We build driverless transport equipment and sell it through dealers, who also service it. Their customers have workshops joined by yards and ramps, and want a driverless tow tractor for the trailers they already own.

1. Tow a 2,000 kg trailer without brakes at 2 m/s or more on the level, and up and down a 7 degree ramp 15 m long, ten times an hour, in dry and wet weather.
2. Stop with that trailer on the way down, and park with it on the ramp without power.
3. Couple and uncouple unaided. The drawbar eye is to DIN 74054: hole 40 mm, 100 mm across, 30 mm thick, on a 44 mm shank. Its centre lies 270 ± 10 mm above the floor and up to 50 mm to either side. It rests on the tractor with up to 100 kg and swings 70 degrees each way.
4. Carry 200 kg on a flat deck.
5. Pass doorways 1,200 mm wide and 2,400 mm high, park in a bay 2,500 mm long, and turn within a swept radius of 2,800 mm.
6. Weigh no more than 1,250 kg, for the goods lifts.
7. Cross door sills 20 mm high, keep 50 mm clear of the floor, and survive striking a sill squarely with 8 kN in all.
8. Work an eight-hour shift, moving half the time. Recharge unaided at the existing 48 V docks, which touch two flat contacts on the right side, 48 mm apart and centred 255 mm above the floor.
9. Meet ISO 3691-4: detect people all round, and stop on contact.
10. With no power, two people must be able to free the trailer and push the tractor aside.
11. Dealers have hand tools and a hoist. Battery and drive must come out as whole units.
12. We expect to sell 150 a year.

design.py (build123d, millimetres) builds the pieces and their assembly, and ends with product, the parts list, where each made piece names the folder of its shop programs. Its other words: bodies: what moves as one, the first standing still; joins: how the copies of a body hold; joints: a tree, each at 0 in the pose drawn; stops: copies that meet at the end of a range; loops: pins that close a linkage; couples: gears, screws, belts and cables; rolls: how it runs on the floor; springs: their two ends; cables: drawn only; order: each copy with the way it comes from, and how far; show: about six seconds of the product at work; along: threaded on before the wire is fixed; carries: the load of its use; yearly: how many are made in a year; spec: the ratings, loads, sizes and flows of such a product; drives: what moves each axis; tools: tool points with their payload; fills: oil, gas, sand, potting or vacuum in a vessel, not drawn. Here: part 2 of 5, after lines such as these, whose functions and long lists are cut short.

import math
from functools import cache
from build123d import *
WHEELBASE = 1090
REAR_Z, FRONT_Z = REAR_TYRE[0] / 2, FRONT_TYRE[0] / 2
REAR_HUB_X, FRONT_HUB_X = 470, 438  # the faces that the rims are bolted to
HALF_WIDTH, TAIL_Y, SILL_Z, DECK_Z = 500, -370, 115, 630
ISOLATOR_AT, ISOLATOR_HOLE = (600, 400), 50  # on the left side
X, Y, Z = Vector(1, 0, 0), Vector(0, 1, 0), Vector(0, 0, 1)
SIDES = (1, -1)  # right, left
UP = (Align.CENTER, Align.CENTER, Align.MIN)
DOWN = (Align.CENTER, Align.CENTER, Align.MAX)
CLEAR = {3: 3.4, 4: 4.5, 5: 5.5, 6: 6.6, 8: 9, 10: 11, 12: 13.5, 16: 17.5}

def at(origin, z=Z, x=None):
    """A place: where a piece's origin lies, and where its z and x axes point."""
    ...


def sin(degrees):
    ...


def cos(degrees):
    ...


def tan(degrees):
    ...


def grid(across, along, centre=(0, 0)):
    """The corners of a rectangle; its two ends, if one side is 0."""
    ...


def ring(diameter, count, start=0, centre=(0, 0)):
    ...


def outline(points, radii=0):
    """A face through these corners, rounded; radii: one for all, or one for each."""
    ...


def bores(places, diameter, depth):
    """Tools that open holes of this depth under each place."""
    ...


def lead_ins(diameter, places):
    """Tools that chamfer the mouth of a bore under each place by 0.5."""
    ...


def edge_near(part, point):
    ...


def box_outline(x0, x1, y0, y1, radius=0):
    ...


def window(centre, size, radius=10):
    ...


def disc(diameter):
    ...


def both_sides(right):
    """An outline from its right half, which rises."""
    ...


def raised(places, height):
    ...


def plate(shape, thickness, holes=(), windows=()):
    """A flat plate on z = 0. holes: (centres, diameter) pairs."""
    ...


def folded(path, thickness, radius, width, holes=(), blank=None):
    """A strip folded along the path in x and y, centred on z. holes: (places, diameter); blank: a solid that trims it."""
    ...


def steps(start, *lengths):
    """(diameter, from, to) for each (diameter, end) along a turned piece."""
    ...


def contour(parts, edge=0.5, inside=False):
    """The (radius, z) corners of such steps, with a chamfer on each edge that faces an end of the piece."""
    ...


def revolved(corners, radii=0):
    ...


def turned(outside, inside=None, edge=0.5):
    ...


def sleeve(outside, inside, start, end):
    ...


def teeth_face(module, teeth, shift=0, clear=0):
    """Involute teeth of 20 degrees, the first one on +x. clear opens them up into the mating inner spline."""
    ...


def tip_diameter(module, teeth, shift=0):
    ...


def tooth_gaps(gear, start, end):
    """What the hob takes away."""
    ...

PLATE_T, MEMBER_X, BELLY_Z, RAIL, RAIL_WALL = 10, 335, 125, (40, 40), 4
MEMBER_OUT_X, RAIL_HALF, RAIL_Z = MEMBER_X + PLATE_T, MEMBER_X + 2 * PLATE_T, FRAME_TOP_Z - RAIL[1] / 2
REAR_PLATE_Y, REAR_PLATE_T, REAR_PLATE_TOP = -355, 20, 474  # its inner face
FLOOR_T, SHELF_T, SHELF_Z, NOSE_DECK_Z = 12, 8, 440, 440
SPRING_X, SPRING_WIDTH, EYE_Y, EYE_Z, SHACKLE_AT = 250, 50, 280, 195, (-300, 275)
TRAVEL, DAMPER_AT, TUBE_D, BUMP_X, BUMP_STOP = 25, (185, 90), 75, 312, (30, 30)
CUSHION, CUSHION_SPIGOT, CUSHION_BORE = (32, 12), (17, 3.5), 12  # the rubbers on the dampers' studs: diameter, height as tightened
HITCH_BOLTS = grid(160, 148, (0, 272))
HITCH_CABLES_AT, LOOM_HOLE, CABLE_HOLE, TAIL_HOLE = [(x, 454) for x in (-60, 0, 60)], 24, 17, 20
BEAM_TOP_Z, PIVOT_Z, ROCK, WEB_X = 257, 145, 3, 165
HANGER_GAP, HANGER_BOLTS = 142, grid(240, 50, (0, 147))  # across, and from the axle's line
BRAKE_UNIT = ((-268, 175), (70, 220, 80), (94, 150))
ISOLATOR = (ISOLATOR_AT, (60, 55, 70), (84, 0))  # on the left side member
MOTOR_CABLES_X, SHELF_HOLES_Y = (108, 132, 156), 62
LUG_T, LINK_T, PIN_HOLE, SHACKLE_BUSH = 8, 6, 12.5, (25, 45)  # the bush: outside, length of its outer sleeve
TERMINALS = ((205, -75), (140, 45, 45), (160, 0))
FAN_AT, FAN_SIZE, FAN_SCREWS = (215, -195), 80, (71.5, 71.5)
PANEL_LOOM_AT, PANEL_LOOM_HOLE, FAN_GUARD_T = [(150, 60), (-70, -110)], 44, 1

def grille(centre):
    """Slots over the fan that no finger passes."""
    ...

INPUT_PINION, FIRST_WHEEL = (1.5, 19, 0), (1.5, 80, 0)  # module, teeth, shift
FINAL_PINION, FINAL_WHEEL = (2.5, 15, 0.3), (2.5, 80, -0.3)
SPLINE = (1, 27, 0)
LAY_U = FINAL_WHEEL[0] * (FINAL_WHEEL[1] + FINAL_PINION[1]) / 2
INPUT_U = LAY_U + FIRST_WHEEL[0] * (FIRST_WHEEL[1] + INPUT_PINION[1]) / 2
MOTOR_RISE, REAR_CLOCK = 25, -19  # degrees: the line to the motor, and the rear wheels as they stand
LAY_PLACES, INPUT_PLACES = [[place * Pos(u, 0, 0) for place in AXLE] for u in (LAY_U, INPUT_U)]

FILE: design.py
LEVEL_AXLE = [at((0, 0, REAR_Z), X * side, Y * side) for side in SIDES]  # y up
B6204, B6305, B6206 = (20, 47, 14), (25, 62, 17), (30, 62, 16)  # ISO 15: bore, outside, width
B30205, B30208 = (25, 52, 16.25, 15, 13), (40, 80, 19.75, 18, 16)  # ISO 355: bore, outside, width, inner and outer ring's width
K6, P7, H7 = 0.012, 0.04, 0.01  # how tight the rings sit that turn, inner and outer; the play of the outer rings that stand in the gear case
INPUT_SEAL, HUB_SEAL = (20, 35, 7), (35, 52, 7)  # DIN 3760
SEAL_LAND = (34.85, 20)  # on the half shaft, hardened and ground to 35 h11: diameter, length
CASE_R, CASE_WALL, CASE_ROOM, CASE_FLOOR, CASE_H, CASE_DRAFT = (115, 72), 8, 46, 58, 71, 2
CASE_LUG_R, CASE_LUG_H, DOWEL = 16, 14, (8, 20)
CASE_BOLTS = [(u, way * v) for u, v in ((-103, 73), (4, 127), (120, 102), (240, 70)) for way in SIDES]
CASE_DOWELS = [(-CASE_R[0] - 10, 0), (INPUT_U + CASE_R[1] + 10, 0)]
JACK_LUGS = [(62, 115), (62, -115)]  # an M8 screw in the first pushes on the other half's second, and parts the case
TUBE_BOLTS, MOTOR_BOLTS = ring(106, 6, 30), ring(115, 4, 45)
PLUG_AT, PLUG_FACE_D, PLUG_Z = (-38, 82), 26, 61  # lowest in one half, for the drain; above the axle in the other, for the breather
CASE_FLATS, CASE_GRIP = 126, 10  # across the two flats by which it is held for boring, and their depth
DIFF_SEAT_Z, SPIGOT_Z, SPIGOT_D, MOTOR_PILOT = 64, 65, 70, (60, 3)
SHIM_T, END_FLOAT = 0.5, 0.1  # a side: the shim that sets the taper rollers, and the play of the ball bearings
CASE_TAP_DEPTH = 20  # the motor's holes are blind; the tubes' are tapped right through for 2.3 d of thread, and their screws take thread sealant
# Each bore of the case from the split outward: diameter and end
CASE_BORES = {0: [(B30208[1] + H7, DIFF_SEAT_Z + SHIM_T), (SPIGOT_D, CASE_H)],
              LAY_U: [(B6305[1] + H7, CASE_ROOM + B6305[2] + END_FLOAT), (50, CASE_ROOM + B6305[2] + 2)],
              INPUT_U: [(B6204[1] + H7, CASE_ROOM + B6204[2] + END_FLOAT), (INPUT_SEAL[1], CASE_H - MOTOR_PILOT[1]), (MOTOR_PILOT[0], CASE_H)]}

CASE_MOUTHS = [(0, SPIGOT_D, CASE_H), (INPUT_U, MOTOR_PILOT[0], CASE_H), (INPUT_U, INPUT_SEAL[1], CASE_H - MOTOR_PILOT[1])]
CASE_PAD_W = 130


def case_outline(inset):
    big, small = CASE_R[0] - inset, CASE_R[1] - inset
    lean = (big - small) / INPUT_U
    up = math.sqrt(1 - lean ** 2)
    with BuildSketch() as sketch:
        with BuildLine():
            ThreePointArc((big * lean, big * up), (-big, 0), (big * lean, -big * up))
            ThreePointArc((INPUT_U + small * lean, -small * up), (INPUT_U + small, 0), (INPUT_U + small * lean, small * up))
            for way in SIDES:
                Line((big * lean, way * big * up), (INPUT_U + small * lean, way * small * up))
        make_face()
    return sketch.face()


def case_room(stock=0):
    with BuildPart() as room:
        extrude(Plane.XY.offset(-stock) * case_outline(CASE_WALL - stock * tan(CASE_DRAFT)), amount=CASE_ROOM + stock, dir=Z, taper=CASE_DRAFT)
        fillet(room.faces().sort_by(Axis.Z)[-1].edges(), 4)
    return room.part


def case_outside(stock=0):
    """One half as cast, with this much stock on the split and on the pads."""
    taper = tan(CASE_DRAFT)
    with BuildPart() as casting:
        extrude(Plane.XY.offset(-stock) * case_outline(-stock * taper), amount=CASE_FLOOR + stock, dir=Z, taper=CASE_DRAFT)
        fillet(casting.faces().sort_by(Axis.Z)[-1].edges(), 2)
        with BuildSketch(Plane.XY.offset(CASE_FLOOR)):
            with Locations((INPUT_U / 2, 0)):
                SlotCenterToCenter(INPUT_U, CASE_PAD_W)
        extrude(amount=CASE_H + stock - CASE_FLOOR, taper=CASE_DRAFT)
        with BuildSketch(Plane.XY.offset(CASE_FLOOR)):
            with Locations(PLUG_AT):
                Circle(PLUG_FACE_D / 2)
        extrude(amount=PLUG_Z + stock - CASE_FLOOR, taper=CASE_DRAFT)
        fillet([edge for wire in casting.faces().filter_by(Plane.XY).sort_by(Axis.Z)[1].inner_wires() for edge in wire.edges()], 2.5)
        with Locations([(*centre, -stock) for centre in CASE_BOLTS + CASE_DOWELS + JACK_LUGS]):
            Cone(CASE_LUG_R + stock * taper, CASE_LUG_R - CASE_LUG_H * taper, CASE_LUG_H + stock, align=UP)
    return casting.part


def make_gear_case():
    """Two of these make the case. Its split and the tubes' flanges are sealed with liquid gasket."""
    with BuildPart() as case:
        add(case_outside())
        add(case_room(), mode=Mode.SUBTRACT)
        for u, parts in CASE_BORES.items():
            with Locations((u, 0, 0)):
                add(turned(steps(CASE_ROOM - 1, *parts), edge=0), mode=Mode.SUBTRACT)
            add(lead_ins(parts[0][0], [at((u, 0, CASE_ROOM), -Z)]), mode=Mode.SUBTRACT)
        for u, diameter, z in CASE_MOUTHS:
            add(lead_ins(diameter, [Pos(u, 0, z)]), mode=Mode.SUBTRACT)
        with Locations(CASE_BOLTS):
            Hole(CLEAR[8] / 2)
        with Locations(CASE_DOWELS):
            Hole(DOWEL[0] / 2)
        with Locations([(u, v, CASE_H) for u, v in TUBE_BOLTS]):
            Hole(10 / 2, CASE_H - CASE_ROOM + 1)
        with Locations(JACK_LUGS[0]):
            Hole(8 / 2)
        with Locations([(INPUT_U + u, v, CASE_H) for u, v in MOTOR_BOLTS]):
            Hole(8 / 2, CASE_TAP_DEPTH)
        with Locations(PLUG_AT):
            Hole(12 / 2)
        with Locations([(INPUT_U / 2, way * (CASE_FLATS / 2 + 5), CASE_H) for way in SIDES]):
            Box(2 * INPUT_U, 10, CASE_GRIP, align=DOWN, mode=Mode.SUBTRACT)
    return case.part


FIRST_MESH, FINAL_MESH = (16, 40), (-41, -7)  # the wheels' faces; each pinion is 2 wider each way
INPUT_END, INPUT_END_D, LAY_SEAT_D = 112, 19, 28
INPUT_KEY, LAY_KEY = (6, 6, 28, 3.5), (8, 7, 28, 4)  # DIN 6885: width, height, length, depth in the shaft
INPUT_KEYS_Z, LAY_KEY_Z = (94, -94), 31
INPUT_STEPS = steps(-INPUT_END, (INPUT_END_D, -CASE_H - 2), (B6204[0] + K6, -CASE_ROOM), (24, FIRST_MESH[0] - 2), (tip_diameter(*INPUT_PINION), FIRST_MESH[1] + 2),
                    (24, CASE_ROOM), (B6204[0] + K6, CASE_H + 2), (INPUT_END_D, INPUT_END))
LAY_STEPS = steps(-CASE_ROOM - B6305[2], (B6305[0] + K6, -CASE_ROOM), (32, FINAL_MESH[0] - 2), (tip_diameter(*FINAL_PINION), FINAL_MESH[1] + 2), (32, FIRST_MESH[0]),
                  (LAY_SEAT_D, CASE_ROOM), (B6305[0] + K6, CASE_ROOM + B6305[2]))
FIRST_WHEEL_STEPS = steps(FIRST_MESH[0], (tip_diameter(*FIRST_WHEEL), FIRST_MESH[1]), (44, CASE_ROOM - 2), (33.5, CASE_ROOM))
FIRST_WHEEL_BORE = steps(FIRST_MESH[0], (LAY_SEAT_D + 0.02, CASE_ROOM))
CARRIER_D, CARRIER_BOLTS = 96, ring(120, 8, 22.5)
FINAL_WHEEL_STEPS, FINAL_WHEEL_BORE = steps(FINAL_MESH[0], (tip_diameter(*FINAL_WHEEL), FINAL_MESH[1])), steps(FINAL_MESH[0], (CARRIER_D, FINAL_MESH[1]))


def key_place(key, diameter, z):
    return at((diameter / 2 - key[3], 0, z), X, Z)


def key_shape(key):
    with BuildPart() as part:
        with BuildSketch():
            SlotOverall(key[2], key[0])
        extrude(amount=key[1])
    return part.part


def keyway_top(key, diameter):
    return diameter / 2 + key[1] - key[3] + 0.3


def keyway(key, diameter, start, end):
    """The slot in a hub, toward +x."""
    return Solid.make_box(keyway_top(key, diameter), key[0], end - start, Plane((0, -key[0] / 2, start)))


def make_input_shaft():
    with BuildPart() as shaft:
        add(turned(INPUT_STEPS))
        add(tooth_gaps(INPUT_PINION, FIRST_MESH[0] - 2, FIRST_MESH[1] + 2), mode=Mode.SUBTRACT)
        with Locations([key_place(INPUT_KEY, INPUT_END_D, z) for z in INPUT_KEYS_Z]):
            add(key_shape(INPUT_KEY), mode=Mode.SUBTRACT)
    return shaft.part


def make_layshaft():
    with BuildPart() as shaft:
        add(turned(LAY_STEPS))
        add(tooth_gaps(FINAL_PINION, FINAL_MESH[0] - 2, FINAL_MESH[1] + 2), mode=Mode.SUBTRACT)
        with Locations(key_place(LAY_KEY, LAY_SEAT_D, LAY_KEY_Z)):
            add(key_shape(LAY_KEY), mode=Mode.SUBTRACT)
    return shaft.part


def make_first_wheel():
    with BuildPart() as wheel:
        add(turned(FIRST_WHEEL_STEPS, FIRST_WHEEL_BORE))
        add(keyway(LAY_KEY, LAY_SEAT_D, FIRST_MESH[0], CASE_ROOM), mode=Mode.SUBTRACT)
        add(tooth_gaps(FIRST_WHEEL, *FIRST_MESH), mode=Mode.SUBTRACT)
    return wheel.part


def make_final_wheel():
    with BuildPart() as wheel:
        add(turned(FINAL_WHEEL_STEPS, FINAL_WHEEL_BORE))
        with Locations(CARRIER_BOLTS):
            Hole(10 / 2)
        add(tooth_gaps(FINAL_WHEEL, *FINAL_MESH), mode=Mode.SUBTRACT)
    return wheel.part


# The brakes stand far enough out for their inlets to pass the side members when the axle rolls
FLANGE_T, BRAKE_Z, BRAKE_BOLTS, WHEEL_BEARING_Z, TUBE_END = 12, 380, ring(100, 4, 45), 408, 430
CIRCLIP_Z, CIRCLIP = WHEEL_BEARING_Z + B6206[2], (65, 2)  # DIN 472 for a bore of 62: groove, thickness
TUBE_STEPS = steps(SPIGOT_Z, (SPIGOT_D - 0.04, CASE_H), (TUBE_D, TUBE_END))
TUBE_BORE = steps(SPIGOT_Z, (50, WHEEL_BEARING_Z - 12), (HUB_SEAL[1], WHEEL_BEARING_Z), (B6206[1], CIRCLIP_Z), (CIRCLIP[0], CIRCLIP_Z + 2.15), (B6206[1], TUBE_END))
INNER_SPLINE, OUTER_SPLINE, AXLE_THREAD = (14, 42), (REAR_HUB_X - 34, REAR_HUB_X), (20, 1.5)
NECK_D, NECK_R = 24, 2  # the hob runs out into a neck behind each spline; it carries the wheel's torque, so its corners are round
NECKS = [(INNER_SPLINE[1] - NECK_R, INNER_SPLINE[1] + 12), (CIRCLIP_Z, OUTER_SPLINE[0] + NECK_R)]
HALF_SHAFT_STEPS = steps(INNER_SPLINE[0], (tip_diameter(*SPLINE), NECKS[0][0]), (NECK_D, NECKS[0][1]), (29, CASE_H), (HUB_SEAL[0], WHEEL_BEARING_Z - SEAL_LAND[1]),
                         (SEAL_LAND[0], WHEEL_BEARING_Z), (B6206[0] + K6, CIRCLIP_Z), (NECK_D, NECKS[1][1]), (tip_diameter(*SPLINE), OUTER_SPLINE[1]), (17.5, REAR_HUB_X + 4), (AXLE_THREAD[0], REAR_HUB_X + 22))
LEAF_T, LEAVES, SEAT_Z, U_BOLT_X = 5, 4, 140, 32
SPRING_PLATE_Z, U_BOLT_R = SEAT_Z - LEAVES * LEAF_T, TUBE_D / 2 + 6
U_BOLT_LEG = REAR_Z - SPRING_PLATE_Z + PLATE_T + 20
CABLE_GUIDE_T, CABLE_GUIDE_Z = 4, REAR_Z - TUBE_D / 2 - 18


def make_axle_tube():
    return turned(TUBE_STEPS, TUBE_BORE)


def make_tube_flange():
    """Both flanges are faced once they are welded on, square to the line of spigot and bearing seat."""
    return plate(disc(130), FLANGE_T, [([(0, 0)], TUBE_D + 0.4), (TUBE_BOLTS, CLEAR[10])])


def make_brake_flange():
    return plate(disc(126), FLANGE_T, [([(0, 0)], TUBE_D + 0.4), (BRAKE_BOLTS, 10)])


def make_spring_seat():
    drop = SEAT_Z - REAR_Z
    return plate(outline([(-45, drop), (45, drop), (40, -20), (-40, -20)]), PLATE_T, [([(0, 0)], TUBE_D)])


def make_cable_guide():
    shape = box_outline(MOTOR_CABLES_X[0] - 14, MOTOR_CABLES_X[-1] + 14, CABLE_GUIDE_Z - 14, REAR_Z - TUBE_D / 2)
    return plate(shape, CABLE_GUIDE_T, [([(x, CABLE_GUIDE_Z) for x in MOTOR_CABLES_X], CABLE_HOLE)])


def make_half_shaft():
    with BuildPart() as shaft:
        add(turned(HALF_SHAFT_STEPS))
        fillet([edge_near(shaft.part, (0, NECK_D / 2, z)) for neck in NECKS for z in neck], NECK_R)
        for span in (INNER_SPLINE, OUTER_SPLINE):
            add(tooth_gaps(SPLINE, *span), mode=Mode.SUBTRACT)
    return shaft.part


def make_u_bolt():
    with BuildPart() as bolt:
        with BuildLine() as path:
            Line((U_BOLT_R, -U_BOLT_LEG), (U_BOLT_R, 0))
            CenterArc((0, 0), U_BOLT_R, 0, 180)
            Line((-U_BOLT_R, 0), (-U_BOLT_R, -U_BOLT_LEG))
        with BuildSketch(Plane((U_BOLT_R, -U_BOLT_LEG, 0), z_dir=Y)):
            Circle(12 / 2)
        sweep(path=path.wire())
    return bolt.part


def make_spring_plate():
    """The ear carries the damper; the left plate is the right one turned over."""
    ear = DAMPER_AT[0] - SPRING_X
    corners = [(-52, -64), (52, -64), (52, 64), (ear + 28, DAMPER_AT[1] + 26), (ear - 26, DAMPER_AT[1] + 26), (ear - 26, 45), (-52, 10)]
    holes = [(grid(2 * U_BOLT_X, 2 * U_BOLT_R), CLEAR[12]), ([(ear, DAMPER_AT[1])], CUSHION_SPIGOT[0]), ([(0, 0)], 16.5)]
    return plate(outline(corners, 14), PLATE_T, holes)


SHACKLE_WAY = Vector(0, SHACKLE_AT[0] + EYE_Y, SHACKLE_AT[1] - EYE_Z)


def make_shackle_link():
    with BuildSketch() as shape:
        with Locations((SHACKLE_WAY.length / 2, 0)):
            SlotCenterToCenter(SHACKLE_WAY.length, 36)
    return plate(shape.sketch, LINK_T, [([(0, 0), (SHACKLE_WAY.length, 0)], PIN_HOLE)])


# ================================================================ steered axle
BEAM_T, BEAM_BOTTOM_Z, BEAM_WEB_Y, KINGPIN_X = 12, 95, 30, 325
PIN_D, PIN_GRIP, STEER = 25, BEAM_TOP_Z - BEAM_BOTTOM_Z, 30
BUSH_D, BUSH_LENGTH, BUSH_FLANGE = 30, 25, (42, 3)
THRUST = (25, 42, 11)  # ISO 104: 51105
KNUCKLE_Z = (BEAM_BOTTOM_Z + BEAM_T + 0.5 + BUSH_FLANGE[1], BEAM_TOP_Z - BEAM_T - THRUST[2] - BUSH_FLANGE[1])
KNUCKLE_HALF, KNUCKLE_FACE, STUB_SCREWS, STUB_PILOT = 35, 30, grid(46, 76), (30, 4)
ARM_Z, ARM_EYE, PITMAN_EYE, ROD_END_WIDTH, WASHER_T = 216, (-15, -145), (22, -175), 16, 2.5
ROD_Z, PITMAN_Z, PITMAN_HUB_D, REDUCER_SHAFT_D = ARM_Z - WASHER_T - ROD_END_WIDTH / 2, (ARM_Z + BEAM_T - 46, ARM_Z + BEAM_T), 58, 32
PITMAN_KEY, REDUCER_PILOT, REDUCER_BOLTS, EYE_HOLE = (10, 8, 45, 5), 80, ring(130, 4, 45), 12
PIVOT_TUBE_D, PIVOT_TUBE_HALF = 45, HANGER_GAP / 2 - 0.5 - BUSH_FLANGE[1]
BEAM_PLACE = Pos(0, WHEELBASE, 0)
KNUCKLE_PLACES = [Pos(side * KINGPIN_X, WHEELBASE, 0) * Rot(0, 0, 90 - 90 * side) for side in SIDES]
STUB_PLACES = [at((0, WHEELBASE, FRONT_Z), X * side, Y * side) for side in SIDES]  # z is the distance from the middle
BUSH_STEPS, BUSH_BORE = steps(-BUSH_LENGTH, (BUSH_D + 0.05, 0), BUSH_FLANGE), steps(-BUSH_LENGTH, (PIN_D, BUSH_FLANGE[1]))
PIN_SHANK = PIN_GRIP + 0.5  # the nut seats on the pin's shoulder, and can't draw the fork shut
PIN_STEPS = steps(-PIN_SHANK - 19, (AXLE_THREAD[0], -PIN_SHANK - 3), (17.5, -PIN_SHANK), (PIN_D - 0.1, -9), (PIN_D + 0.04, 0), (35, 8))
PITMAN_EAR, PITMAN_SLIT, PINCH_X, PINCH_DEPTH = 36, 2, 24, 51  # the hub's clamp: its two M10 screws hold 580 N m by friction, and the key clocks it
BACKPLATE_T, BACKPLATE_PILOT, DRUM_WEB = 4, 56, 6
STUB_FACE, HUB_FACE = KINGPIN_X + KNUCKLE_FACE, FRONT_HUB_X - DRUM_WEB
FRONT_BRAKE_X = STUB_FACE + FLANGE_T
HUB_BEARINGS = (FRONT_HUB_X - 55, FRONT_HUB_X - 1)  # the backs of the two inner rings
STUB_STEPS = steps(STUB_FACE - STUB_PILOT[1], (STUB_PILOT[0] - 0.04, STUB_FACE), (108, FRONT_BRAKE_X), (BACKPLATE_PILOT - 0.1, FRONT_BRAKE_X + BACKPLATE_T), (HUB_SEAL[0], HUB_BEARINGS[0]),
                   (B30205[0], HUB_BEARINGS[1] - 4), (17.5, HUB_BEARINGS[1]), (AXLE_THREAD[0], FRONT_HUB_X + 18))
WHEEL_BOLTS, WHEEL_PILOT = ring(100, 5), (60, 18)  # five M12 on a circle of 100
HUB_START = HUB_BEARINGS[0] - 9
HUB_STEPS = steps(HUB_START, (66, HUB_FACE - 14), (124, HUB_FACE), (WHEEL_PILOT[0], FRONT_HUB_X + WHEEL_PILOT[1]))
HUB_BORE = steps(HUB_START, (B30205[1] - P7, HUB_BEARINGS[0] + B30205[2]), (44, HUB_BEARINGS[1] - B30205[2]), (B30205[1] - P7, FRONT_HUB_X + WHEEL_PILOT[1]))
HUB_SPACER_STEPS, HUB_SPACER_BORE = [steps(HUB_BEARINGS[0] + B30205[3], (diameter, HUB_BEARINGS[1] - B30205[3])) for diameter in (32, B30205[0] + 0.5)]
PIVOT_TUBE_STEPS, PIVOT_TUBE_BORE = steps(-PIVOT_TUBE_HALF, (PIVOT_TUBE_D, PIVOT_TUBE_HALF)), steps(-PIVOT_TUBE_HALF, (BUSH_D, PIVOT_TUBE_HALF))
ROD_EYES = [(Vector(side * PITMAN_EYE[0], WHEELBASE + PITMAN_EYE[1], ROD_Z), Vector(side * (KINGPIN_X + ARM_EYE[0]), WHEELBASE + ARM_EYE[1], ROD_Z)) for side in SIDES]
ROD_END_REACH, ROD_HALF = 50, (ROD_EYES[0][1] - ROD_EYES[0][0]).length / 2 - 32
TIE_ROD_STEPS = steps(-ROD_HALF, (12, 32 - ROD_HALF), (9.4, 36 - ROD_HALF), (16, ROD_HALF - 36), (9.4, ROD_HALF - 32), (12, ROD_HALF))
ROD_END_PLACES = [at(eye, Z, other - eye) for eyes in ROD_EYES for eye, other in (eyes, eyes[::-1])]


def beam_outline(middle):
    end = KINGPIN_X + 30
    right = [(70, -middle), (120, -48), (KINGPIN_X - 60, -48), (end, -27), (end, 27), (KINGPIN_X - 60, 48), (120, 48), (70, middle)]
    return outline(both_sides(right), [20, 20, 20, 26, 26, 20, 20, 20] * 2)


def make_beam_top():
    return plate(beam_outline(64), BEAM_T, [(grid(2 * KINGPIN_X, 0), PIN_D), ([(0, 0)], REDUCER_PILOT + 0.4), (REDUCER_BOLTS, 8)])


def make_beam_bottom():
    return plate(beam_outline(56), BEAM_T, [(grid(2 * KINGPIN_X, 0), PIN_D), ([(0, 0)], 28)])


def make_beam_web():
    """The rear one's ends are the lock stops: a knuckle arm meets them 1.5 degrees past the steering's range, 3 short of dead centre."""
    end, low, high, sill = KINGPIN_X - 85, BEAM_BOTTOM_Z + BEAM_T, BEAM_TOP_Z - BEAM_T, PITMAN_Z[0] - 4
    shape = outline(both_sides([(end, low), (end, high), (102, high), (92, sill)]), [0, 0, 0, 12, 12, 0, 0, 0])
    return plate(shape, PLATE_T, [([(0, PIVOT_Z)], PIVOT_TUBE_D + 0.4)])


# Grease goes in between the two bushes.
PIVOT_NIPPLE, KNUCKLE_NIPPLE = at((0, PIVOT_TUBE_D / 2, 0), Y), at((0, KNUCKLE_HALF, FRONT_Z), Y)
PIVOT_PLACE = at((0, WHEELBASE, PIVOT_Z), Y)


def make_pivot_tube():
    with BuildPart() as tube:
        add(turned(PIVOT_TUBE_STEPS, PIVOT_TUBE_BORE))
        add(bores([PIVOT_NIPPLE], 6, PIVOT_TUBE_D / 2), mode=Mode.SUBTRACT)
    return tube.part


HANGER_HALF, HANGER_TOE, HANGER_R, GUSSET_X, GUSSET_END_Z = WEB_X - 5, 192, 25, 145, 240
HANGER_PLACES = [at((0, WHEELBASE, 0), X * way, Y * way) for way in SIDES]


def make_hanger():
    """Drawn in y and z from the axle's line. The window lets the steering arm through. With their gussets the two bear 19 kN fore and aft."""
    top, face = NOSE_DECK_Z - PLATE_T, HANGER_GAP / 2
    with BuildPart() as blank:
        with BuildSketch(Plane.YZ):
            right = [(top + 1, HANGER_HALF), (190, HANGER_HALF), (PIVOT_Z - 30, 30)]
            add(outline(right + [(z, -x) for z, x in right[::-1]], [0, 30, 20, 20, 30, 0]))
            add(window((ARM_Z + 6, 0), (44, 170), 15), mode=Mode.SUBTRACT)
        extrude(amount=HANGER_TOE + 1)
    holes = [([at((face, PIVOT_Z, 0), -X)], PIN_D), ([at((y, top, x), Y) for x, y in HANGER_BOLTS], 10)]
    return folded([(HANGER_TOE, top), (face, top), (face, PIVOT_Z - 30)], PLATE_T, HANGER_R, 2 * HANGER_HALF, holes, blank.part)


def make_hanger_gusset():
    """It ends above the tie rods, and is sniped at the hanger's bend."""
    back, top, toe = HANGER_GAP / 2 + PLATE_T, NOSE_DECK_Z - 2 * PLATE_T, HANGER_TOE - 10
    corners = [(back, GUSSET_END_Z), (back + 15, GUSSET_END_Z), (toe, top - 20), (toe, top), (back + HANGER_R, top), (back, top - HANGER_R)]
    return plate(outline(corners), PLATE_T)


def make_bush():
    return turned(BUSH_STEPS, BUSH_BORE)


def make_kingpin():
    """Also the pin that the beam rocks on. The seat under its head is pressed in."""
    return turned(PIN_STEPS)


KNUCKLE_BACK, STUB_TAP_DEPTH = 26, 28


def make_knuckle():
    with BuildPart() as knuckle:
        with BuildSketch(Plane.XY.offset(KNUCKLE_Z[0])):
            add(box_outline(-KNUCKLE_BACK, KNUCKLE_FACE, -KNUCKLE_HALF, KNUCKLE_HALF))
        extrude(amount=KNUCKLE_Z[1] - KNUCKLE_Z[0])
        with Locations((0, 0, FRONT_Z)):
            Hole(BUSH_D / 2)
        with Locations(at((KNUCKLE_FACE, 0, FRONT_Z), X)):
            Hole(STUB_PILOT[0] / 2, STUB_PILOT[1] + 1)
            with Locations(STUB_SCREWS):
                Hole(10 / 2, STUB_TAP_DEPTH)
        add(bores([KNUCKLE_NIPPLE], 6, KNUCKLE_HALF), mode=Mode.SUBTRACT)
        add(lead_ins(BUSH_D, [Pos(0, 0, KNUCKLE_Z[1]), at((0, 0, KNUCKLE_Z[0]), -Z), at((KNUCKLE_FACE, 0, FRONT_Z), X)]), mode=Mode.SUBTRACT)
    return knuckle.part


def make_knuckle_arm():
    x, y = ARM_EYE
    corners = [(-KNUCKLE_BACK + 4, -KNUCKLE_HALF), (x - 18, y - 18), (x + 18, y - 18), (KNUCKLE_FACE - 8, -KNUCKLE_HALF)]
    return plate(outline(corners, [0, 16, 16, 0]), BEAM_T, [([ARM_EYE], EYE_HOLE)])


def make_stub_axle():
    with BuildPart() as stub:
        add(turned(STUB_STEPS))
        with Locations((0, 0, STUB_FACE)), Locations(STUB_SCREWS):
            Hole(CLEAR[10] / 2)
    return stub.part


def make_front_hub():
    with BuildPart() as hub:
        add(turned(HUB_STEPS, HUB_BORE))
        with Locations((0, 0, HUB_FACE)), Locations(WHEEL_BOLTS):
            Hole(12 / 2)
    return hub.part


def make_hub_spacer():
    """The axle nut clamps both inner rings on it at 150 N m. It is faced to suit its hub, for an end play of 0.03 to 0.08."""
    return turned(HUB_SPACER_STEPS, HUB_SPACER_BORE)


def pitman_hub_outline():
    """Round toward the arm, and square at the clamp."""
    with BuildSketch() as sketch:
        Circle(PITMAN_HUB_D / 2)
        add(box_outline(-PITMAN_EAR, 0, -PITMAN_HUB_D / 2, PITMAN_HUB_D / 2, [3, 0, 0, 3]))
    return sketch.sketch


def pitman_outline():
    """The arm points along +x here, as the keyway does."""
    x, y = -PITMAN_EYE[1], PITMAN_EYE[0]
    with BuildSketch() as sketch:
        add(pitman_hub_outline())
        add(outline([(0, 20), (x - 50, 18), (x - 14, y + 16), (x + 16, y + 16), (x + 16, -y - 16), (x - 14, -y - 16), (x - 50, -18), (0, -20)], [0, 30, 14, 14, 14, 14, 30, 0]))
        fillet(sketch.vertices().sort_by_distance((PITMAN_HUB_D / 2, 0, 0))[:2], 12)
    return sketch.sketch


PITMAN_EYES = [(-PITMAN_EYE[1], side * PITMAN_EYE[0]) for side in SIDES]
PINCH_PLACES = [at((-PINCH_X, PITMAN_HUB_D / 2, z), Y) for z in (PITMAN_Z[0] + 12, PITMAN_Z[1] - 12)]


def make_steering_arm():
    with BuildPart() as arm:
        with BuildSketch(Plane.XY.offset(ARM_Z)):
            add(pitman_outline())
        extrude(amount=BEAM_T)
        with BuildSketch(Plane.XY.offset(PITMAN_Z[0])):
            add(pitman_hub_outline())
        extrude(amount=ARM_Z - PITMAN_Z[0])
        with Locations((0, 0, ARM_Z)):
            Hole(REDUCER_SHAFT_D / 2)
            with Locations(PITMAN_EYES):
                Hole(EYE_HOLE / 2)
        add(lead_ins(REDUCER_SHAFT_D, [Pos(0, 0, PITMAN_Z[1]), at((0, 0, PITMAN_Z[0]), -Z)]), mode=Mode.SUBTRACT)
        add(keyway(PITMAN_KEY, REDUCER_SHAFT_D, *PITMAN_Z), mode=Mode.SUBTRACT)
        add(bores(PINCH_PLACES, 10, PINCH_DEPTH) + bores(PINCH_PLACES, CLEAR[10], PITMAN_HUB_D / 2), mode=Mode.SUBTRACT)
        with Locations((0, 0, PITMAN_Z[0])):
            Box(PITMAN_EAR, PITMAN_SLIT, PITMAN_Z[1] - PITMAN_Z[0], align=(Align.MAX, Align.CENTER, Align.MIN), mode=Mode.SUBTRACT)
    return arm.part


PITMAN_PLACE = BEAM_PLACE * Rot(0, 0, -90)


def make_tie_rod():
    return turned(TIE_ROD_STEPS, edge=1)


# ================================================================ hitch
HITCH_Y, JAW_Z, JAW_HALF, HITCH_STROKE = -465, (240, 305), 100, 100  # for a DIN 74054 eye: hole 40, 100 across, 30 thick
PIN_FLOAT = 75  # a missed eye stops the pin 63 short and meets only the spring; the knob lifts the pin as far without power
HITCH_PLATE_Y, HITCH_PLATE_HALF = REAR_PLATE_Y - REAR_PLATE_T - BEAM_T, 105  # its outer face
JAW_BEND_Y, JAW_LIP, JAW_FLARE = -545, 55, 25
GUIDE_T, GUIDE_Y, GUIDE_ANGLE = 6, -398, 38  # the eye slides home up to a friction of 0.78, and a shank of 44 swings 70 degrees each way
BOSS_D, ACTUATOR_AT, ACTUATOR_SCREWS, EYE_SENSOR_AT = 45, (50, HITCH_Y), (0, 70), (-24, HITCH_Y + 32)  # the sensor sees the eye from 15 short of the vee, and wherever it pulls on the pin
YOKE_Z, COLLAR_Z, STEM_D, HITCH_SPRING = 520, (346, 354), 14, (24, 2)  # the spring: outside, wire
SENSOR_POST_X, GUARD_T, GUARD_Z, GUARD_BACK_Y, GUARD_SCREWS_Z = 45, 2, (325, 690), -520, (380, 425)
SENSORS_Z = [sum(COLLAR_Z) / 2 + lift for lift in (0, HITCH_STROKE)]
BOSS_STEPS, BOSS_BORE = steps(-BUSH_LENGTH, (BOSS_D, 0)), steps(-BUSH_LENGTH, (BUSH_D, 0))
BOSS_PLACES = [at((0, HITCH_Y, JAW_Z[1] + BUSH_LENGTH)), at((0, HITCH_Y, JAW_Z[0] - BUSH_LENGTH), -Z)]
HITCH_PIN_STEPS = steps(JAW_Z[1] + 2 - HITCH_STROKE, (PIN_D - 0.5, COLLAR_Z[0]), (35, COLLAR_Z[1]), (18, YOKE_Z - PIN_FLOAT), (STEM_D - 0.1, YOKE_Z + BEAM_T),
                        (9.4, YOKE_Z + BEAM_T + 3), (12, YOKE_Z + BEAM_T + 31))
# The lift rod locks on the pin's nut; its shoulder meets the guard's lid before the pin leaves its upper bush.
LIFT_ROD_Z, LIFT_ROD_D, KNOB_Z, KNOB_D, KNOB_THREAD = YOKE_Z + BEAM_T + 14.4, 16, GUARD_Z[1] + 12, 40, 18
LIFT_ROD_STEPS = steps(LIFT_ROD_Z, (24, LIFT_ROD_Z + 32), (LIFT_ROD_D, KNOB_Z), (7.7, KNOB_Z + 3), (10, KNOB_Z + KNOB_THREAD - 2))
PIN_NOSE = (14, 6)  # diameter at the tip, length
GUARD_SCREW_SPOTS = [at((side * HITCH_PLATE_HALF, HITCH_PLATE_Y + BEAM_T / 2, z), X * side) for side in SIDES for z in GUARD_SCREWS_Z]


def make_hitch_plate():
    with BuildPart() as part:
        add(plate(box_outline(-HITCH_PLATE_HALF, HITCH_PLATE_HALF, 165, 440, 6), BEAM_T, [(HITCH_BOLTS, CLEAR[16])]))
        with Locations([at((side * HITCH_PLATE_HALF, z, BEAM_T / 2), X * side) for side in SIDES for z in GUARD_SCREWS_Z]):
            Hole(5 / 2, 16)
    return part.part


def jaw(holes):
    """Drawn in y and z with the face toward the eye on 0; the lip flares away from it."""
    path = [(JAW_BEND_Y - JAW_LIP * cos(JAW_FLARE), JAW_LIP * sin(JAW_FLARE)), (JAW_BEND_Y, 0), (HITCH_PLATE_Y, 0)]
    holes = [([at((y, 0, x), -Y) for x, y in centres], diameter) for centres, diameter in [([(0, HITCH_Y)], BOSS_D + 0.4), *holes]]
    return folded(path, PLATE_T, 12, 2 * JAW_HALF, holes)


def make_upper_jaw():
    return jaw([(grid(*ACTUATOR_SCREWS, ACTUATOR_AT), 8), ([EYE_SENSOR_AT], 12)])


def make_lower_jaw():
    return jaw([])


def make_eye_guide():
    reach = JAW_HALF - 10
    end_y = GUIDE_Y - reach * tan(GUIDE_ANGLE)
    return folded([(-reach, end_y), (0, GUIDE_Y), (reach, end_y)], GUIDE_T, 10, JAW_Z[1] - JAW_Z[0])


def make_pin_boss():
    return turned(BOSS_STEPS, BOSS_BORE)


def make_sensor_post():
    shape = box_outline(HITCH_Y - 18, HITCH_Y + 18, JAW_Z[1] + PLATE_T, SENSORS_Z[1] + 20, [0, 0, 8, 8])
    return plate(shape, GUIDE_T, [([(HITCH_Y, z) for z in SENSORS_Z], 12)])


def hitch_pin_contour():
    tip = HITCH_PIN_STEPS[0][1]
    return [(PIN_NOSE[0] / 2, tip), (HITCH_PIN_STEPS[0][0] / 2, tip + PIN_NOSE[1]), *contour(HITCH_PIN_STEPS)[2:]]

def make_hitch_pin():
    return revolved(hitch_pin_contour() + [(0, HITCH_PIN_STEPS[-1][2]), (0, HITCH_PIN_STEPS[0][1])])


def make_lift_rod():
    with BuildPart() as rod:
        add(turned(LIFT_ROD_STEPS))
        add(bores([at((0, 0, LIFT_ROD_Z), -Z)], 12, 24), mode=Mode.SUBTRACT)
    return rod.part


def make_yoke():
    return plate(box_outline(-19, ACTUATOR_AT[0] + 19, HITCH_Y - 14, HITCH_Y + 14, 12), BEAM_T, [([(0, HITCH_Y)], STEM_D), ([ACTUATOR_AT], CLEAR[10])])


def make_hitch_spring():
    return sleeve(HITCH_SPRING[0], HITCH_SPRING[0] - 2 * HITCH_SPRING[1], 0, YOKE_Z - COLLAR_Z[1])


GUARD_HALF, GUARD_FRONT_Y, GUARD_R = HITCH_PLATE_HALF + GUARD_T, HITCH_PLATE_Y + BEAM_T, 25


def make_hitch_guard():
    middle = sum(GUARD_Z) / 2
    holes = [Pos(0, 0, -middle) * place for place in raised(GUARD_SCREW_SPOTS, GUARD_T)]
    return folded([(-GUARD_HALF, GUARD_FRONT_Y), (-GUARD_HALF, GUARD_BACK_Y), (GUARD_HALF, GUARD_BACK_Y), (GUARD_HALF, GUARD_FRONT_Y)], GUARD_T, GUARD_R - GUARD_T, GUARD_Z[1] - GUARD_Z[0], [(holes, CLEAR[5])])


def make_guard_front():
    """It keeps fingers from the yoke, above the rear plate."""
    return plate(box_outline(-GUARD_HALF, GUARD_HALF, REAR_PLATE_TOP + 4, GUARD_Z[1] + GUARD_T), GUARD_T)


def make_guard_lid():
    return plate(outline([(-GUARD_HALF, GUARD_FRONT_Y), (-GUARD_HALF, GUARD_BACK_Y), (GUARD_HALF, GUARD_BACK_Y), (GUARD_HALF, GUARD_FRONT_Y)], [0, GUARD_R, GUARD_R, 0]), GUARD_T, [([(0, HITCH_Y)], LIFT_ROD_D + 2)])


# ================================================================ bought units
def inner_spline(start, end):
    return Solid.extrude(Pos(0, 0, start) * teeth_face(*SPLINE, clear=0.08), Z * (end - start))


def ball_rings(size):
    """Inner ring with its balls, and outer ring, standing on z = 0."""
    bore, outside, width = size
    pitch_d, ball = (bore + outside) / 2, 0.3 * (outside - bore)
    with BuildPart() as inner:
        add(turned(steps(0, (pitch_d - 0.6 * ball, width)), steps(0, (bore, width)), 0.6))
        with Locations((0, 0, width / 2)), PolarLocations(pitch_d / 2, 8, 22.5):
            Sphere(ball / 2)
    with BuildPart() as outer:
        add(turned(steps(0, (outside, width)), steps(0, (pitch_d + 0.6 * ball, width)), 0.6))
        with Locations((0, 0, width / 2)):
            Torus(pitch_d / 2, ball / 2 + 0.02, mode=Mode.SUBTRACT)
    return inner.part, outer.part


def taper_rings(size):
    """Inner ring with its rollers, and outer ring, whose back is on z = 0."""
    bore, outside, width, inner_width, outer_width = size
    race = lambda z: 0.4 * outside + 0.24 * z
    rib = bore / 2 + 0.21 * (outside - bore)
    cone = [(bore / 2, width - inner_width), (rib - 2, width - inner_width), (race(3) - 0.04, 3), (race(outer_width) - 0.04, outer_width), (rib, width - 1.5), (rib, width), (bore / 2, width)]
    return revolved(cone, [0] * 6 + [1]), revolved([(race(0), 0), (outside / 2, 0), (outside / 2, outer_width), (race(outer_width), outer_width)], [0, 1, 0, 0])


def lip_seal(size):
    shaft, outside, width = size[0] / 2, size[1] / 2, size[2]
    lip = shaft - 0.1
    return revolved([(lip, 0), (shaft + 2, 0), (shaft + 2, width - 2), (outside - 2, width - 2), (outside - 2, 0), (outside, 0), (outside, width), (shaft + 1, width), (lip, 2)], [0, 0, 0, 0, 0, 0.6, 0.8, 0, 0])


def make_thrust_bearing():
    bore, outside, height = THRUST
    with BuildPart() as bearing:
        add([sleeve(outside, bore + 1, 0, 3.3), sleeve(outside - 2, bore + 3, 3.3, height - 3.3), sleeve(outside, bore, height - 3.3, height)])
    return bearing.part


def make_circlip():
    with BuildPart() as clip:
        add(sleeve(CIRCLIP[0], 54, 0, CIRCLIP[1]))
        Box(CIRCLIP[0], 8, 10, align=(Align.MIN, Align.CENTER, Align.CENTER), mode=Mode.SUBTRACT)
    return clip.part


def make_differential():
    """The carrier with its cross pin and two bevel pinions."""
    shoulder = DIFF_SEAT_Z - B30208[2]
    end = shoulder + B30208[3]
    outside = steps(-end, (B30208[0] + K6, -shoulder), (54, -42), (CARRIER_D - 0.04, FINAL_MESH[1]), (140, FINAL_MESH[1] + 10), (CARRIER_D - 4, 42), (54, shoulder), (B30208[0] + K6, end))
    with BuildPart() as carrier:
        add(turned(outside, steps(-end, (31, -40.1), (38.1, -28.1), (68, 28.1), (38.1, 40.1), (31, end)), 0))
        with Locations(CARRIER_BOLTS):
            Cylinder(CLEAR[10] / 2, 40, mode=Mode.SUBTRACT)
        Cylinder(7, 80, rotation=(0, 90, 0))
        with Locations([at((way * 18.5, 0, 0), X * way) for way in SIDES]):
            Cone(14.2, 26.7, 15, align=UP)
    return carrier.part


def make_side_gear():
    with BuildPart() as gear:
        add(revolved([(0, 14), (18, 14), (30, 24), (30, 28), (19, 28), (19, 40), (0, 40)]))
        add(inner_spline(14, 40), mode=Mode.SUBTRACT)
    return gear.part


MOTOR_D, MOTOR_END, PARK_BRAKE_END, ENCODER, RELEASE_LEVER = 170, 286, 131, (70, 12), (70, 130)
MOTOR_LEVEL = Rot(0, 0, MOTOR_RISE - 180)
MOTOR_CENTRE = INPUT_PLACES[0].position
TERMINAL_BOX_AT, TERMINAL_BOX, PARK_PLUG = (80, 70), (84, 30, 76), (115, 88)  # the plug: along the shaft, and up


def make_motor_stator():
    outside = steps(CASE_H - 2.5, (MOTOR_PILOT[0] - 0.04, CASE_H), (136, CASE_H + 6), (MOTOR_D, CASE_H + 30), (MOTOR_D - 6, MOTOR_END - 30), (MOTOR_D, MOTOR_END), (ENCODER[0], MOTOR_END + ENCODER[1]))
    with BuildPart() as stator:
        add(turned(outside, edge=2))
        add(turned(steps(CASE_H - 3, (35.1, 92), (92, 268), (35.1, MOTOR_END)), edge=0), mode=Mode.SUBTRACT)
        with Locations(MOTOR_LEVEL * Pos(*TERMINAL_BOX_AT, MOTOR_CABLES_X[1])):
            Box(*TERMINAL_BOX)
        with Locations(MOTOR_BOLTS):
            Hole(CLEAR[8] / 2)
    return stator.part


def keyed_hub(outside):
    with BuildPart() as hub:
        add(turned(outside))
        add(turned(steps(CASE_H, (INPUT_END_D, INPUT_END + 2)), edge=0), mode=Mode.SUBTRACT)
        add(keyway(INPUT_KEY, INPUT_END_D, CASE_H, INPUT_END + 2), mode=Mode.SUBTRACT)
    return hub.part


def make_motor_rotor():
    return keyed_hub(steps(CASE_H + 3, (35, 93), (90, 267), (35, MOTOR_END - 2)))


def make_parking_brake():
    with BuildPart() as brake:
        add(turned(steps(CASE_H - 2.5, (MOTOR_PILOT[0] - 0.04, CASE_H), (136, CASE_H + 26), (150, PARK_BRAKE_END)), edge=1.5))
        add(turned(steps(CASE_H - 3, (40.2, 82.8), (102, 93.2), (40.2, PARK_BRAKE_END)), edge=0), mode=Mode.SUBTRACT)
        with Locations(at((0, RELEASE_LEVER[0], PARK_PLUG[0]), Y)):  # hand release
            Cylinder(5, RELEASE_LEVER[1] - RELEASE_LEVER[0], align=UP)
        with Locations(Rot(0, 0, -MOTOR_RISE) * at((0, PARK_PLUG[1], PARK_PLUG[0]), Y)):
            Cylinder(8, 18, align=DOWN)
        with Locations(MOTOR_BOLTS):
            Hole(CLEAR[8] / 2)
    return brake.part


def make_parking_disc():
    return keyed_hub(steps(CASE_H + 3, (40, 83), (100, 93), (40, INPUT_END + 4)))


DRUM_D, SHOE_DEPTH, BRAKE_INLET = 160, 44, (76, 18)  # the inlet: height over the axle, size


def backplate(diameter, pilot, bolts):
    """With its two shoes, and the wheel cylinder toward +y."""
    with BuildPart() as brake:
        add(plate(disc(diameter), BACKPLATE_T, [([(0, 0)], pilot), (bolts, CLEAR[10])]))
        with BuildSketch(Plane.XY.offset(BACKPLATE_T)):
            Circle(DRUM_D / 2 - 0.3)
            Circle(DRUM_D / 2 - 14, mode=Mode.SUBTRACT)
            Rectangle(44, DRUM_D, mode=Mode.SUBTRACT)
        extrude(amount=SHOE_DEPTH)
        with Locations((0, 62, BACKPLATE_T)):
            Box(48, 22, 36, align=UP)
        with Locations((0, BRAKE_INLET[0], 0)):
            Box(BRAKE_INLET[1], BRAKE_INLET[1], 20, align=DOWN)
    return brake.part


def make_brake_backplate():
    return backplate(184, TUBE_D + 0.4, BRAKE_BOLTS)


def make_front_backplate():
    """It stands with its cylinder forward, clear of the beam."""
    return backplate(174, BACKPLATE_PILOT, [(y, x) for x, y in STUB_SCREWS])


def make_front_drum():
    """Its web is clamped between hub and rim."""
    inside, pilot, mouth = DRUM_D / 2, WHEEL_PILOT[0] / 2 + 0.1, FRONT_BRAKE_X + BACKPLATE_T + 2
    with BuildPart() as drum:
        add(revolved([(pilot, HUB_FACE), (inside, HUB_FACE), (inside, mouth), (inside + 7, mouth), (inside + 7, HUB_FACE), (inside + 1, FRONT_HUB_X), (pilot, FRONT_HUB_X)]))
        with Locations((0, 0, FRONT_HUB_X)), Locations(WHEEL_BOLTS):
            Hole(CLEAR[12] / 2)
    return drum.part


def make_brake_drum():
    face = REAR_HUB_X
    corners = [(0, CIRCLIP_Z), (20, CIRCLIP_Z), (20, TUBE_END + 3), (30, TUBE_END + 8), (30, face - 14), (DRUM_D / 2, face - 14), (DRUM_D / 2, BRAKE_Z + 8), (DRUM_D / 2 + 7, BRAKE_Z + 8),
               (DRUM_D / 2 + 7, face - 6), (DRUM_D / 2 + 1, face), (WHEEL_PILOT[0] / 2, face), (WHEEL_PILOT[0] / 2, face + WHEEL_PILOT[1]), (B30205[1] / 2, face + WHEEL_PILOT[1]), (B30205[1] / 2, face + 4), (0, face + 4)]
    with BuildPart() as drum:
        add(revolved(corners))
        with Locations([(x, y, face) for x, y in WHEEL_BOLTS]):
            Hole(12 / 2, 15)
        add(turned(steps(CIRCLIP_Z, (30, OUTER_SPLINE[0])), edge=0), mode=Mode.SUBTRACT)
        add(inner_spline(OUTER_SPLINE[0], face + 4), mode=Mode.SUBTRACT)
    return drum.part


RIM_D, RIM_SEAT_D, RIM_Z, RIM_DISC_T = 200, 190, (-66, 24), 8


def make_rim():
    """z = 0 is the face that bears on the hub."""
    lip, seat, well = RIM_D / 2, RIM_SEAT_D / 2, RIM_SEAT_D / 2 - 4
    corners = [(WHEEL_PILOT[0] / 2 + 0.1, 0), (well, 0), (well, RIM_Z[0]), (lip, RIM_Z[0]), (lip, RIM_Z[0] + 4), (seat, RIM_Z[0] + 4), (seat, RIM_Z[1] - 4), (lip, RIM_Z[1] - 4),
               (lip, RIM_Z[1] + 2), (well - 2, RIM_Z[1] + 2), (well - 9, RIM_DISC_T), (WHEEL_PILOT[0] / 2 + 0.1, RIM_DISC_T)]
    with BuildPart() as rim:
        add(revolved(corners, [0] * 8 + [2.5, 4, 4, 0]))
        with BuildSketch():
            with PolarLocations(0, len(WHEEL_BOLTS), 180 / len(WHEEL_BOLTS)):
                add(outline([(32, 0), (72, -29), (81, 0), (72, 29)], [7, 6, 30, 6]))
            with Locations(WHEEL_BOLTS):
                Circle(CLEAR[12] / 2)
        extrude(amount=RIM_DISC_T + 1, mode=Mode.SUBTRACT)
    return rim.part


def tyre(size):
    top, lip, seat = size[0] / 2, RIM_D / 2, RIM_SEAT_D / 2
    outer = RIM_Z[1] + 5
    inner, belly = outer - size[1], (top + lip) / 2
    corners = [(seat, RIM_Z[0] + 4), (lip + 1, RIM_Z[0] + 4), (belly, inner), (top, inner + 3), (top, outer - 3), (belly, outer), (lip + 1, RIM_Z[1] - 4), (seat, RIM_Z[1] - 4)]
    with BuildPart() as rubber:
        add(revolved(corners, [0, 0, 60, 22, 22, 60, 0, 0]))
        for k in (-1, 0, 1):
            middle = (inner + outer) / 2 + k * size[1] / 5
            add(sleeve(size[0] + 2, size[0] - 12, middle - 2.5, middle + 2.5), mode=Mode.SUBTRACT)
    return rubber.part


def make_hub_cap():
    seat, rim = (B30205[1] + 0.05) / 2, WHEEL_PILOT[1]
    return revolved([(seat - 1.5, rim - 8), (seat, rim - 8), (seat, rim), (seat + 3, rim), (seat + 1, rim + 9), (0, rim + 9), (0, rim + 7), (seat - 1.5, rim + 7)], [0, 0, 0, 0, 4, 0, 0, 1])


LEAF_ENDS, LEAF_FLAT, LEAF_EYE_R = (EYE_Y, 225, 165, 105), 66, 22


def make_leaf_centre():
    """The pack's clamped middle with its centre bolt, drawn in y and z."""
    with BuildPart() as pack:
        with BuildSketch():
            with Locations([(0, SEAT_Z - (k + 0.5) * LEAF_T) for k in range(LEAVES)]):
                Rectangle(2 * LEAF_FLAT, LEAF_T)
        extrude(amount=SPRING_WIDTH / 2, both=True)
        with Locations(at((0, SPRING_PLATE_Z - 8, 0), Y)):
            Cylinder(8, LEAVES * LEAF_T + 16, align=UP)
    return pack.part


def make_leaf_arm():
    """What flexes on either side of the clamp, as loaded."""
    camber = (EYE_Z - LEAF_EYE_R + LEAF_T + 1 - SEAT_Z) / (EYE_Y - LEAF_FLAT) ** 2
    level = lambda y, k: (y, SEAT_Z - k * LEAF_T + camber * (y - LEAF_FLAT) ** 2)
    with BuildPart() as arm:
        with BuildSketch():
            with BuildLine():
                Line(level(LEAF_FLAT, 0), level(LEAF_FLAT, LEAVES))
                ThreePointArc(*[level(y, 0) for y in (LEAF_FLAT, (LEAF_FLAT + EYE_Y) / 2, EYE_Y)])
                for k, (end, start) in enumerate(zip(LEAF_ENDS, (*LEAF_ENDS[1:], LEAF_FLAT)), 1):
                    Line(level(end, k - 1), level(end, k))
                    ThreePointArc(*[level(y, k) for y in (end, (start + end) / 2, start)])
            make_face()
            with Locations((EYE_Y, EYE_Z)):
                Circle(LEAF_EYE_R)
                Circle(6.1, mode=Mode.SUBTRACT)
        extrude(amount=SPRING_WIDTH / 2, both=True)
        for y, leaves in ((205, 2), (145, 3)):  # clips
            with Locations(Pos(*level(y, leaves / 2)) * Rot(0, 0, math.degrees(2 * camber * (y - LEAF_FLAT)))):
                Box(20, leaves * LEAF_T + 8, SPRING_WIDTH + 8)
    return arm.part


def make_shackle_bush():
    """The links are clamped on its inner sleeve, and the shackle swings in the rubber."""
    end, shoulder = SPRING_WIDTH / 2, SHACKLE_BUSH[1] / 2
    return turned(steps(-end, (17, -shoulder), (SHACKLE_BUSH[0] + 0.08, shoulder), (17, end)), steps(-end, (12.2, end)))


# Each stud passes its plate between two cushions, and its washer seats on the stud's shoulder.
DAMPER_CAP_Z, STUD_LENGTH = 305, 18
DAMPER_SEATS_Z = (SPRING_PLATE_Z + CUSHION[1], SHELF_Z - SHELF_T - CUSHION[1])
DAMPER_SHOULDERS_Z = (SPRING_PLATE_Z - PLATE_T - CUSHION[1], SHELF_Z + CUSHION[1])


def make_damper_body():
    seat, shoulder = DAMPER_SEATS_Z[0], DAMPER_SHOULDERS_Z[0]
    with BuildPart() as body:
        add(turned(steps(shoulder - STUD_LENGTH, (10, shoulder), (CUSHION_BORE, seat), (CUSHION[0], seat + 16), (40, DAMPER_CAP_Z + 15)), edge=0))
        add(turned(steps(seat + 30, (32, DAMPER_CAP_Z), (14.1, DAMPER_CAP_Z + 15)), edge=0), mode=Mode.SUBTRACT)
    return body.part


def make_damper_rod():
    piston, seat, shoulder = DAMPER_CAP_Z - TRAVEL, DAMPER_SEATS_Z[1], DAMPER_SHOULDERS_Z[1]
    return turned(steps(piston - 16, (31.9, piston), (14, seat - 8), (CUSHION[0], seat), (CUSHION_BORE, shoulder), (10, shoulder + STUD_LENGTH)), edge=0)


def make_damper_cushion():
    return turned(steps(-CUSHION_SPIGOT[1], (CUSHION_SPIGOT[0], 0), CUSHION), steps(-CUSHION_SPIGOT[1], (CUSHION_BORE, CUSHION[1])), 1)


def make_bump_stop():
    return turned(steps(0, (BUMP_STOP[0], BUMP_STOP[1]), (8, BUMP_STOP[1] + 20)))


REDUCER_FLANGE_T, REDUCER_TOP_Z, SERVO_TOP_Z = 12, 410, 570
SERVO_PLUG_Y, SERVO_PLUGS_Z = 54, (515, 555)
ANGLE_PLUG = (64, 0, 305)  # of the angle sensor on the output shaft


def make_reducer_case():
    with BuildPart() as case:
        add(turned(steps(BEAM_TOP_Z - 5, (REDUCER_PILOT, BEAM_TOP_Z), (110, REDUCER_TOP_Z - 20), (96, REDUCER_TOP_Z)), edge=1))
        with Locations((0, 0, BEAM_TOP_Z)):
            add(plate(window((0, 0), (115, 115), 8), REDUCER_FLANGE_T, [(REDUCER_BOLTS, CLEAR[8])]))
        with Locations(ANGLE_PLUG):
            Box(28, 24, 26, align=DOWN)
        add(turned(steps(BEAM_TOP_Z - 5, (40.1, 285), (92, 385), (16.1, REDUCER_TOP_Z)), edge=0), mode=Mode.SUBTRACT)
    return case.part


def make_reducer_output():
    with BuildPart() as shaft:
        add(turned(steps(PITMAN_Z[0] - 2, (REDUCER_SHAFT_D, PITMAN_Z[1]), (40, 285.2), (90, 384.8))))
        with Locations(key_place(PITMAN_KEY, REDUCER_SHAFT_D, sum(PITMAN_Z) / 2)):
            add(key_shape((PITMAN_KEY[0] - 0.03, *PITMAN_KEY[1:])), mode=Mode.SUBTRACT)
    return shaft.part


def make_servo_stator():
    with BuildPart() as stator:
        with BuildSketch(Plane.XY.offset(REDUCER_TOP_Z)):
            Rectangle(80, 80)
            chamfer(vertices(), 10)
        extrude(amount=SERVO_TOP_Z - REDUCER_TOP_Z - 30)
        add(turned(steps(SERVO_TOP_Z - 30, (72, SERVO_TOP_Z)), edge=2))  # absolute encoder
        with Locations([at((0, 30, z), Y) for z in SERVO_PLUGS_Z]):
            Cylinder(9, SERVO_PLUG_Y - 30, align=UP)
        add(turned(steps(REDUCER_TOP_Z, (16.1, 425), (45, 525), (16.1, 550)), edge=0), mode=Mode.SUBTRACT)
    return stator.part


def make_servo_rotor():
    return turned(steps(385.3, (16, 425.2), (44, 524.8), (16, 548)))


def make_rod_end():
    """The bolt runs along z, the shank along +x."""
    with BuildPart() as body:
        Cylinder(15, 12)
        with Locations(at((10, 0, 0), X)):
            Cone(5.9, 17.5 / 2, 12, align=UP)
        with Locations(at((22, 0, 0), X)):
            Cylinder(17.5 / 2, ROD_END_REACH - 22, align=UP)
        with BuildSketch(Plane.YZ.offset(ROD_END_REACH)):
            RegularPolygon(19 / 2, 6, major_radius=False)
        extrude(amount=-6.5)
        Sphere(11.15, mode=Mode.SUBTRACT)
        with Locations(at((ROD_END_REACH, 0, 0), X)):
            Cylinder(6, 22, align=DOWN, mode=Mode.SUBTRACT)
    return body.part


def make_rod_end_ball():
    with BuildPart() as ball:
        Sphere(11.11)
        Box(30, 30, ROD_END_WIDTH, mode=Mode.INTERSECT)
        Hole(6)
    return ball.part


ACTUATOR_PLACE, ACTUATOR_FOOT_T, ACTUATOR_H = Pos(*ACTUATOR_AT, JAW_Z[1] + PLATE_T), 8, 180
ROD_TOP, ACTUATOR_MOTOR = YOKE_Z - JAW_Z[1] - PLATE_T, (37, 100)


def make_hitch_actuator():
    with BuildPart() as case:
        add(plate(window((0, 0), (44, ACTUATOR_SCREWS[1] + 22), 6), ACTUATOR_FOOT_T, [(grid(*ACTUATOR_SCREWS), CLEAR[8])]))
        Cylinder(20, ACTUATOR_H, align=UP)
        with BuildSketch(Plane.XY.offset(ACTUATOR_FOOT_T)):  # gear housing
            with Locations((18, 0)):
                SlotCenterToCenter(36, 38)
        extrude(amount=24)
        with Locations((ACTUATOR_MOTOR[0], 0, ACTUATOR_FOOT_T)):
            Cylinder(16, ACTUATOR_MOTOR[1], align=UP)
        with Locations((0, 0, 35)):
            Cylinder(10.05, ACTUATOR_H, align=UP, mode=Mode.SUBTRACT)
    return case.part


def make_hitch_rod():
    with BuildPart() as rod:
        add(turned(steps(35, (20, ROD_TOP))))
        with Locations((0, 0, ROD_TOP)):
            Hole(10 / 2, 22)
    return rod.part


FOOT_T, PLUG_H, SENSOR_LENGTH = 3, 10, 50


def unit_case(unit, screw, plugs=(), fins=0):
    """An electric unit on its mounting flange. plugs: (x, y, width) of the keyed sockets on its lid."""
    _, (width, depth, height), pitch = unit
    with BuildPart() as case:
        Box(width, depth, height, align=UP)
        fillet(case.edges().filter_by(Axis.Z), 4)
        add(plate(window((0, 0), (max(pitch[0] + 3 * screw, width), max(pitch[1] + 3 * screw, depth - 12)), 4), FOOT_T))
        with Locations([(x, y, FOOT_T) for x, y in grid(*pitch)]):
            Cylinder(CLEAR[screw] / 2, FOOT_T, align=DOWN, mode=Mode.SUBTRACT)
            if pitch[0] < width:
                Box(4 * screw + 2, 4 * screw + 4, height, align=UP, mode=Mode.SUBTRACT)
        if fins:
            with Locations((0, depth / 2, height)), GridLocations((width - 20) / fins, 0, fins, 1):
                Box((width - 20) / fins / 2, 2 * depth - 80, 24, mode=Mode.SUBTRACT)
        for x, y, size in plugs:
            with Locations((x, y, height)):
                Box(size, 14, PLUG_H, align=UP)
    return case.part


INVERTER_STUDS = {"B-": -60, "B+": -10, "U": 30, "V": 55, "W": 80}
INVERTER_STUD_Y, INVERTER_PLUG = -50, (-50, 45, 44)
COMPUTER_PLUGS = [(x, -68, 17) for x in range(-105, 106, 21)]
TWO_STUDS, CONTROL_PLUG, TWO_PLUGS = [(-16, 0, 14), (16, 0, 14)], (0, 18, 12), [(-35, -20, 30), (35, -20, 30)]
ANTENNA_PLUGS = [(-12, 25, 10), (12, 25, 10)]  # FAKRA (ISO 20860), keyed D for 5G and I for WLAN
SAFETY_PLUGS, BRAKE_PLUG = [(x, y, 22) for y in (-36, -12, 12, 36) for x in (-39, -13, 13, 39)], (0, 80, 24)


def make_brake_unit():
    with BuildPart() as unit:
        add(unit_case(BRAKE_UNIT, 6, [BRAKE_PLUG]))
        with Locations((0, -60, BRAKE_UNIT[1][2])):  # fluid reservoir
            Cylinder(24, 45, align=UP)
    return unit.part


ISOLATOR_PLACE = at((-MEMBER_OUT_X, *ISOLATOR_AT), -X, -Y)
ISOLATOR_STUDS = [at((x, ISOLATOR[1][1] / 2, 45), Y) for x in (-16, 16)]


def make_isolator():
    """Its knob lies flush in the left cover."""
    face = HALF_WIDTH - MEMBER_OUT_X
    with BuildPart() as isolator:
        add(unit_case(ISOLATOR, 6))
        add(turned(steps(ISOLATOR[1][2], (24, face - 20), (ISOLATOR_HOLE - 3, face - 12))))
        add(Pos(0, 0, face - 12) * plate(window((0, 0), (12, ISOLATOR_HOLE - 6), 4), 12))
        with Locations(ISOLATOR_STUDS):
            Cylinder(7, PLUG_H, align=UP)
    return isolator.part


TERMINAL_PITCH = 10


def make_terminal_rail():
    with BuildPart() as rail:
        add(unit_case(TERMINALS, 4))
        with Locations((0, 0, TERMINALS[1][2])), GridLocations(TERMINAL_PITCH, 0, 13, 1):
            Box(1, 60, 20, mode=Mode.SUBTRACT)
    return rail.part


def make_fan():
    with BuildPart() as fan:
        add(plate(window((0, 0), (FAN_SIZE, FAN_SIZE), 4), 25, [(grid(*FAN_SCREWS), CLEAR[4]), ([(0, 0)], FAN_SIZE - 4)]))
        Cylinder(17, 22, align=UP)
        with Locations((0, 0, 12)), PolarLocations(27, 7):
            Box(24, 20, 1.5, rotation=(40, 0, 0))
    return fan.part


def make_fan_guard():
    with BuildSketch() as shape:
        Circle(FAN_SIZE / 2)
        for angle in (45, -45):
            SlotCenterToCenter(math.hypot(*FAN_SCREWS), 8, rotation=angle)
    return plate(shape.sketch, FAN_GUARD_T, [(grid(*FAN_SCREWS), CLEAR[4])], grille((0, 0)))
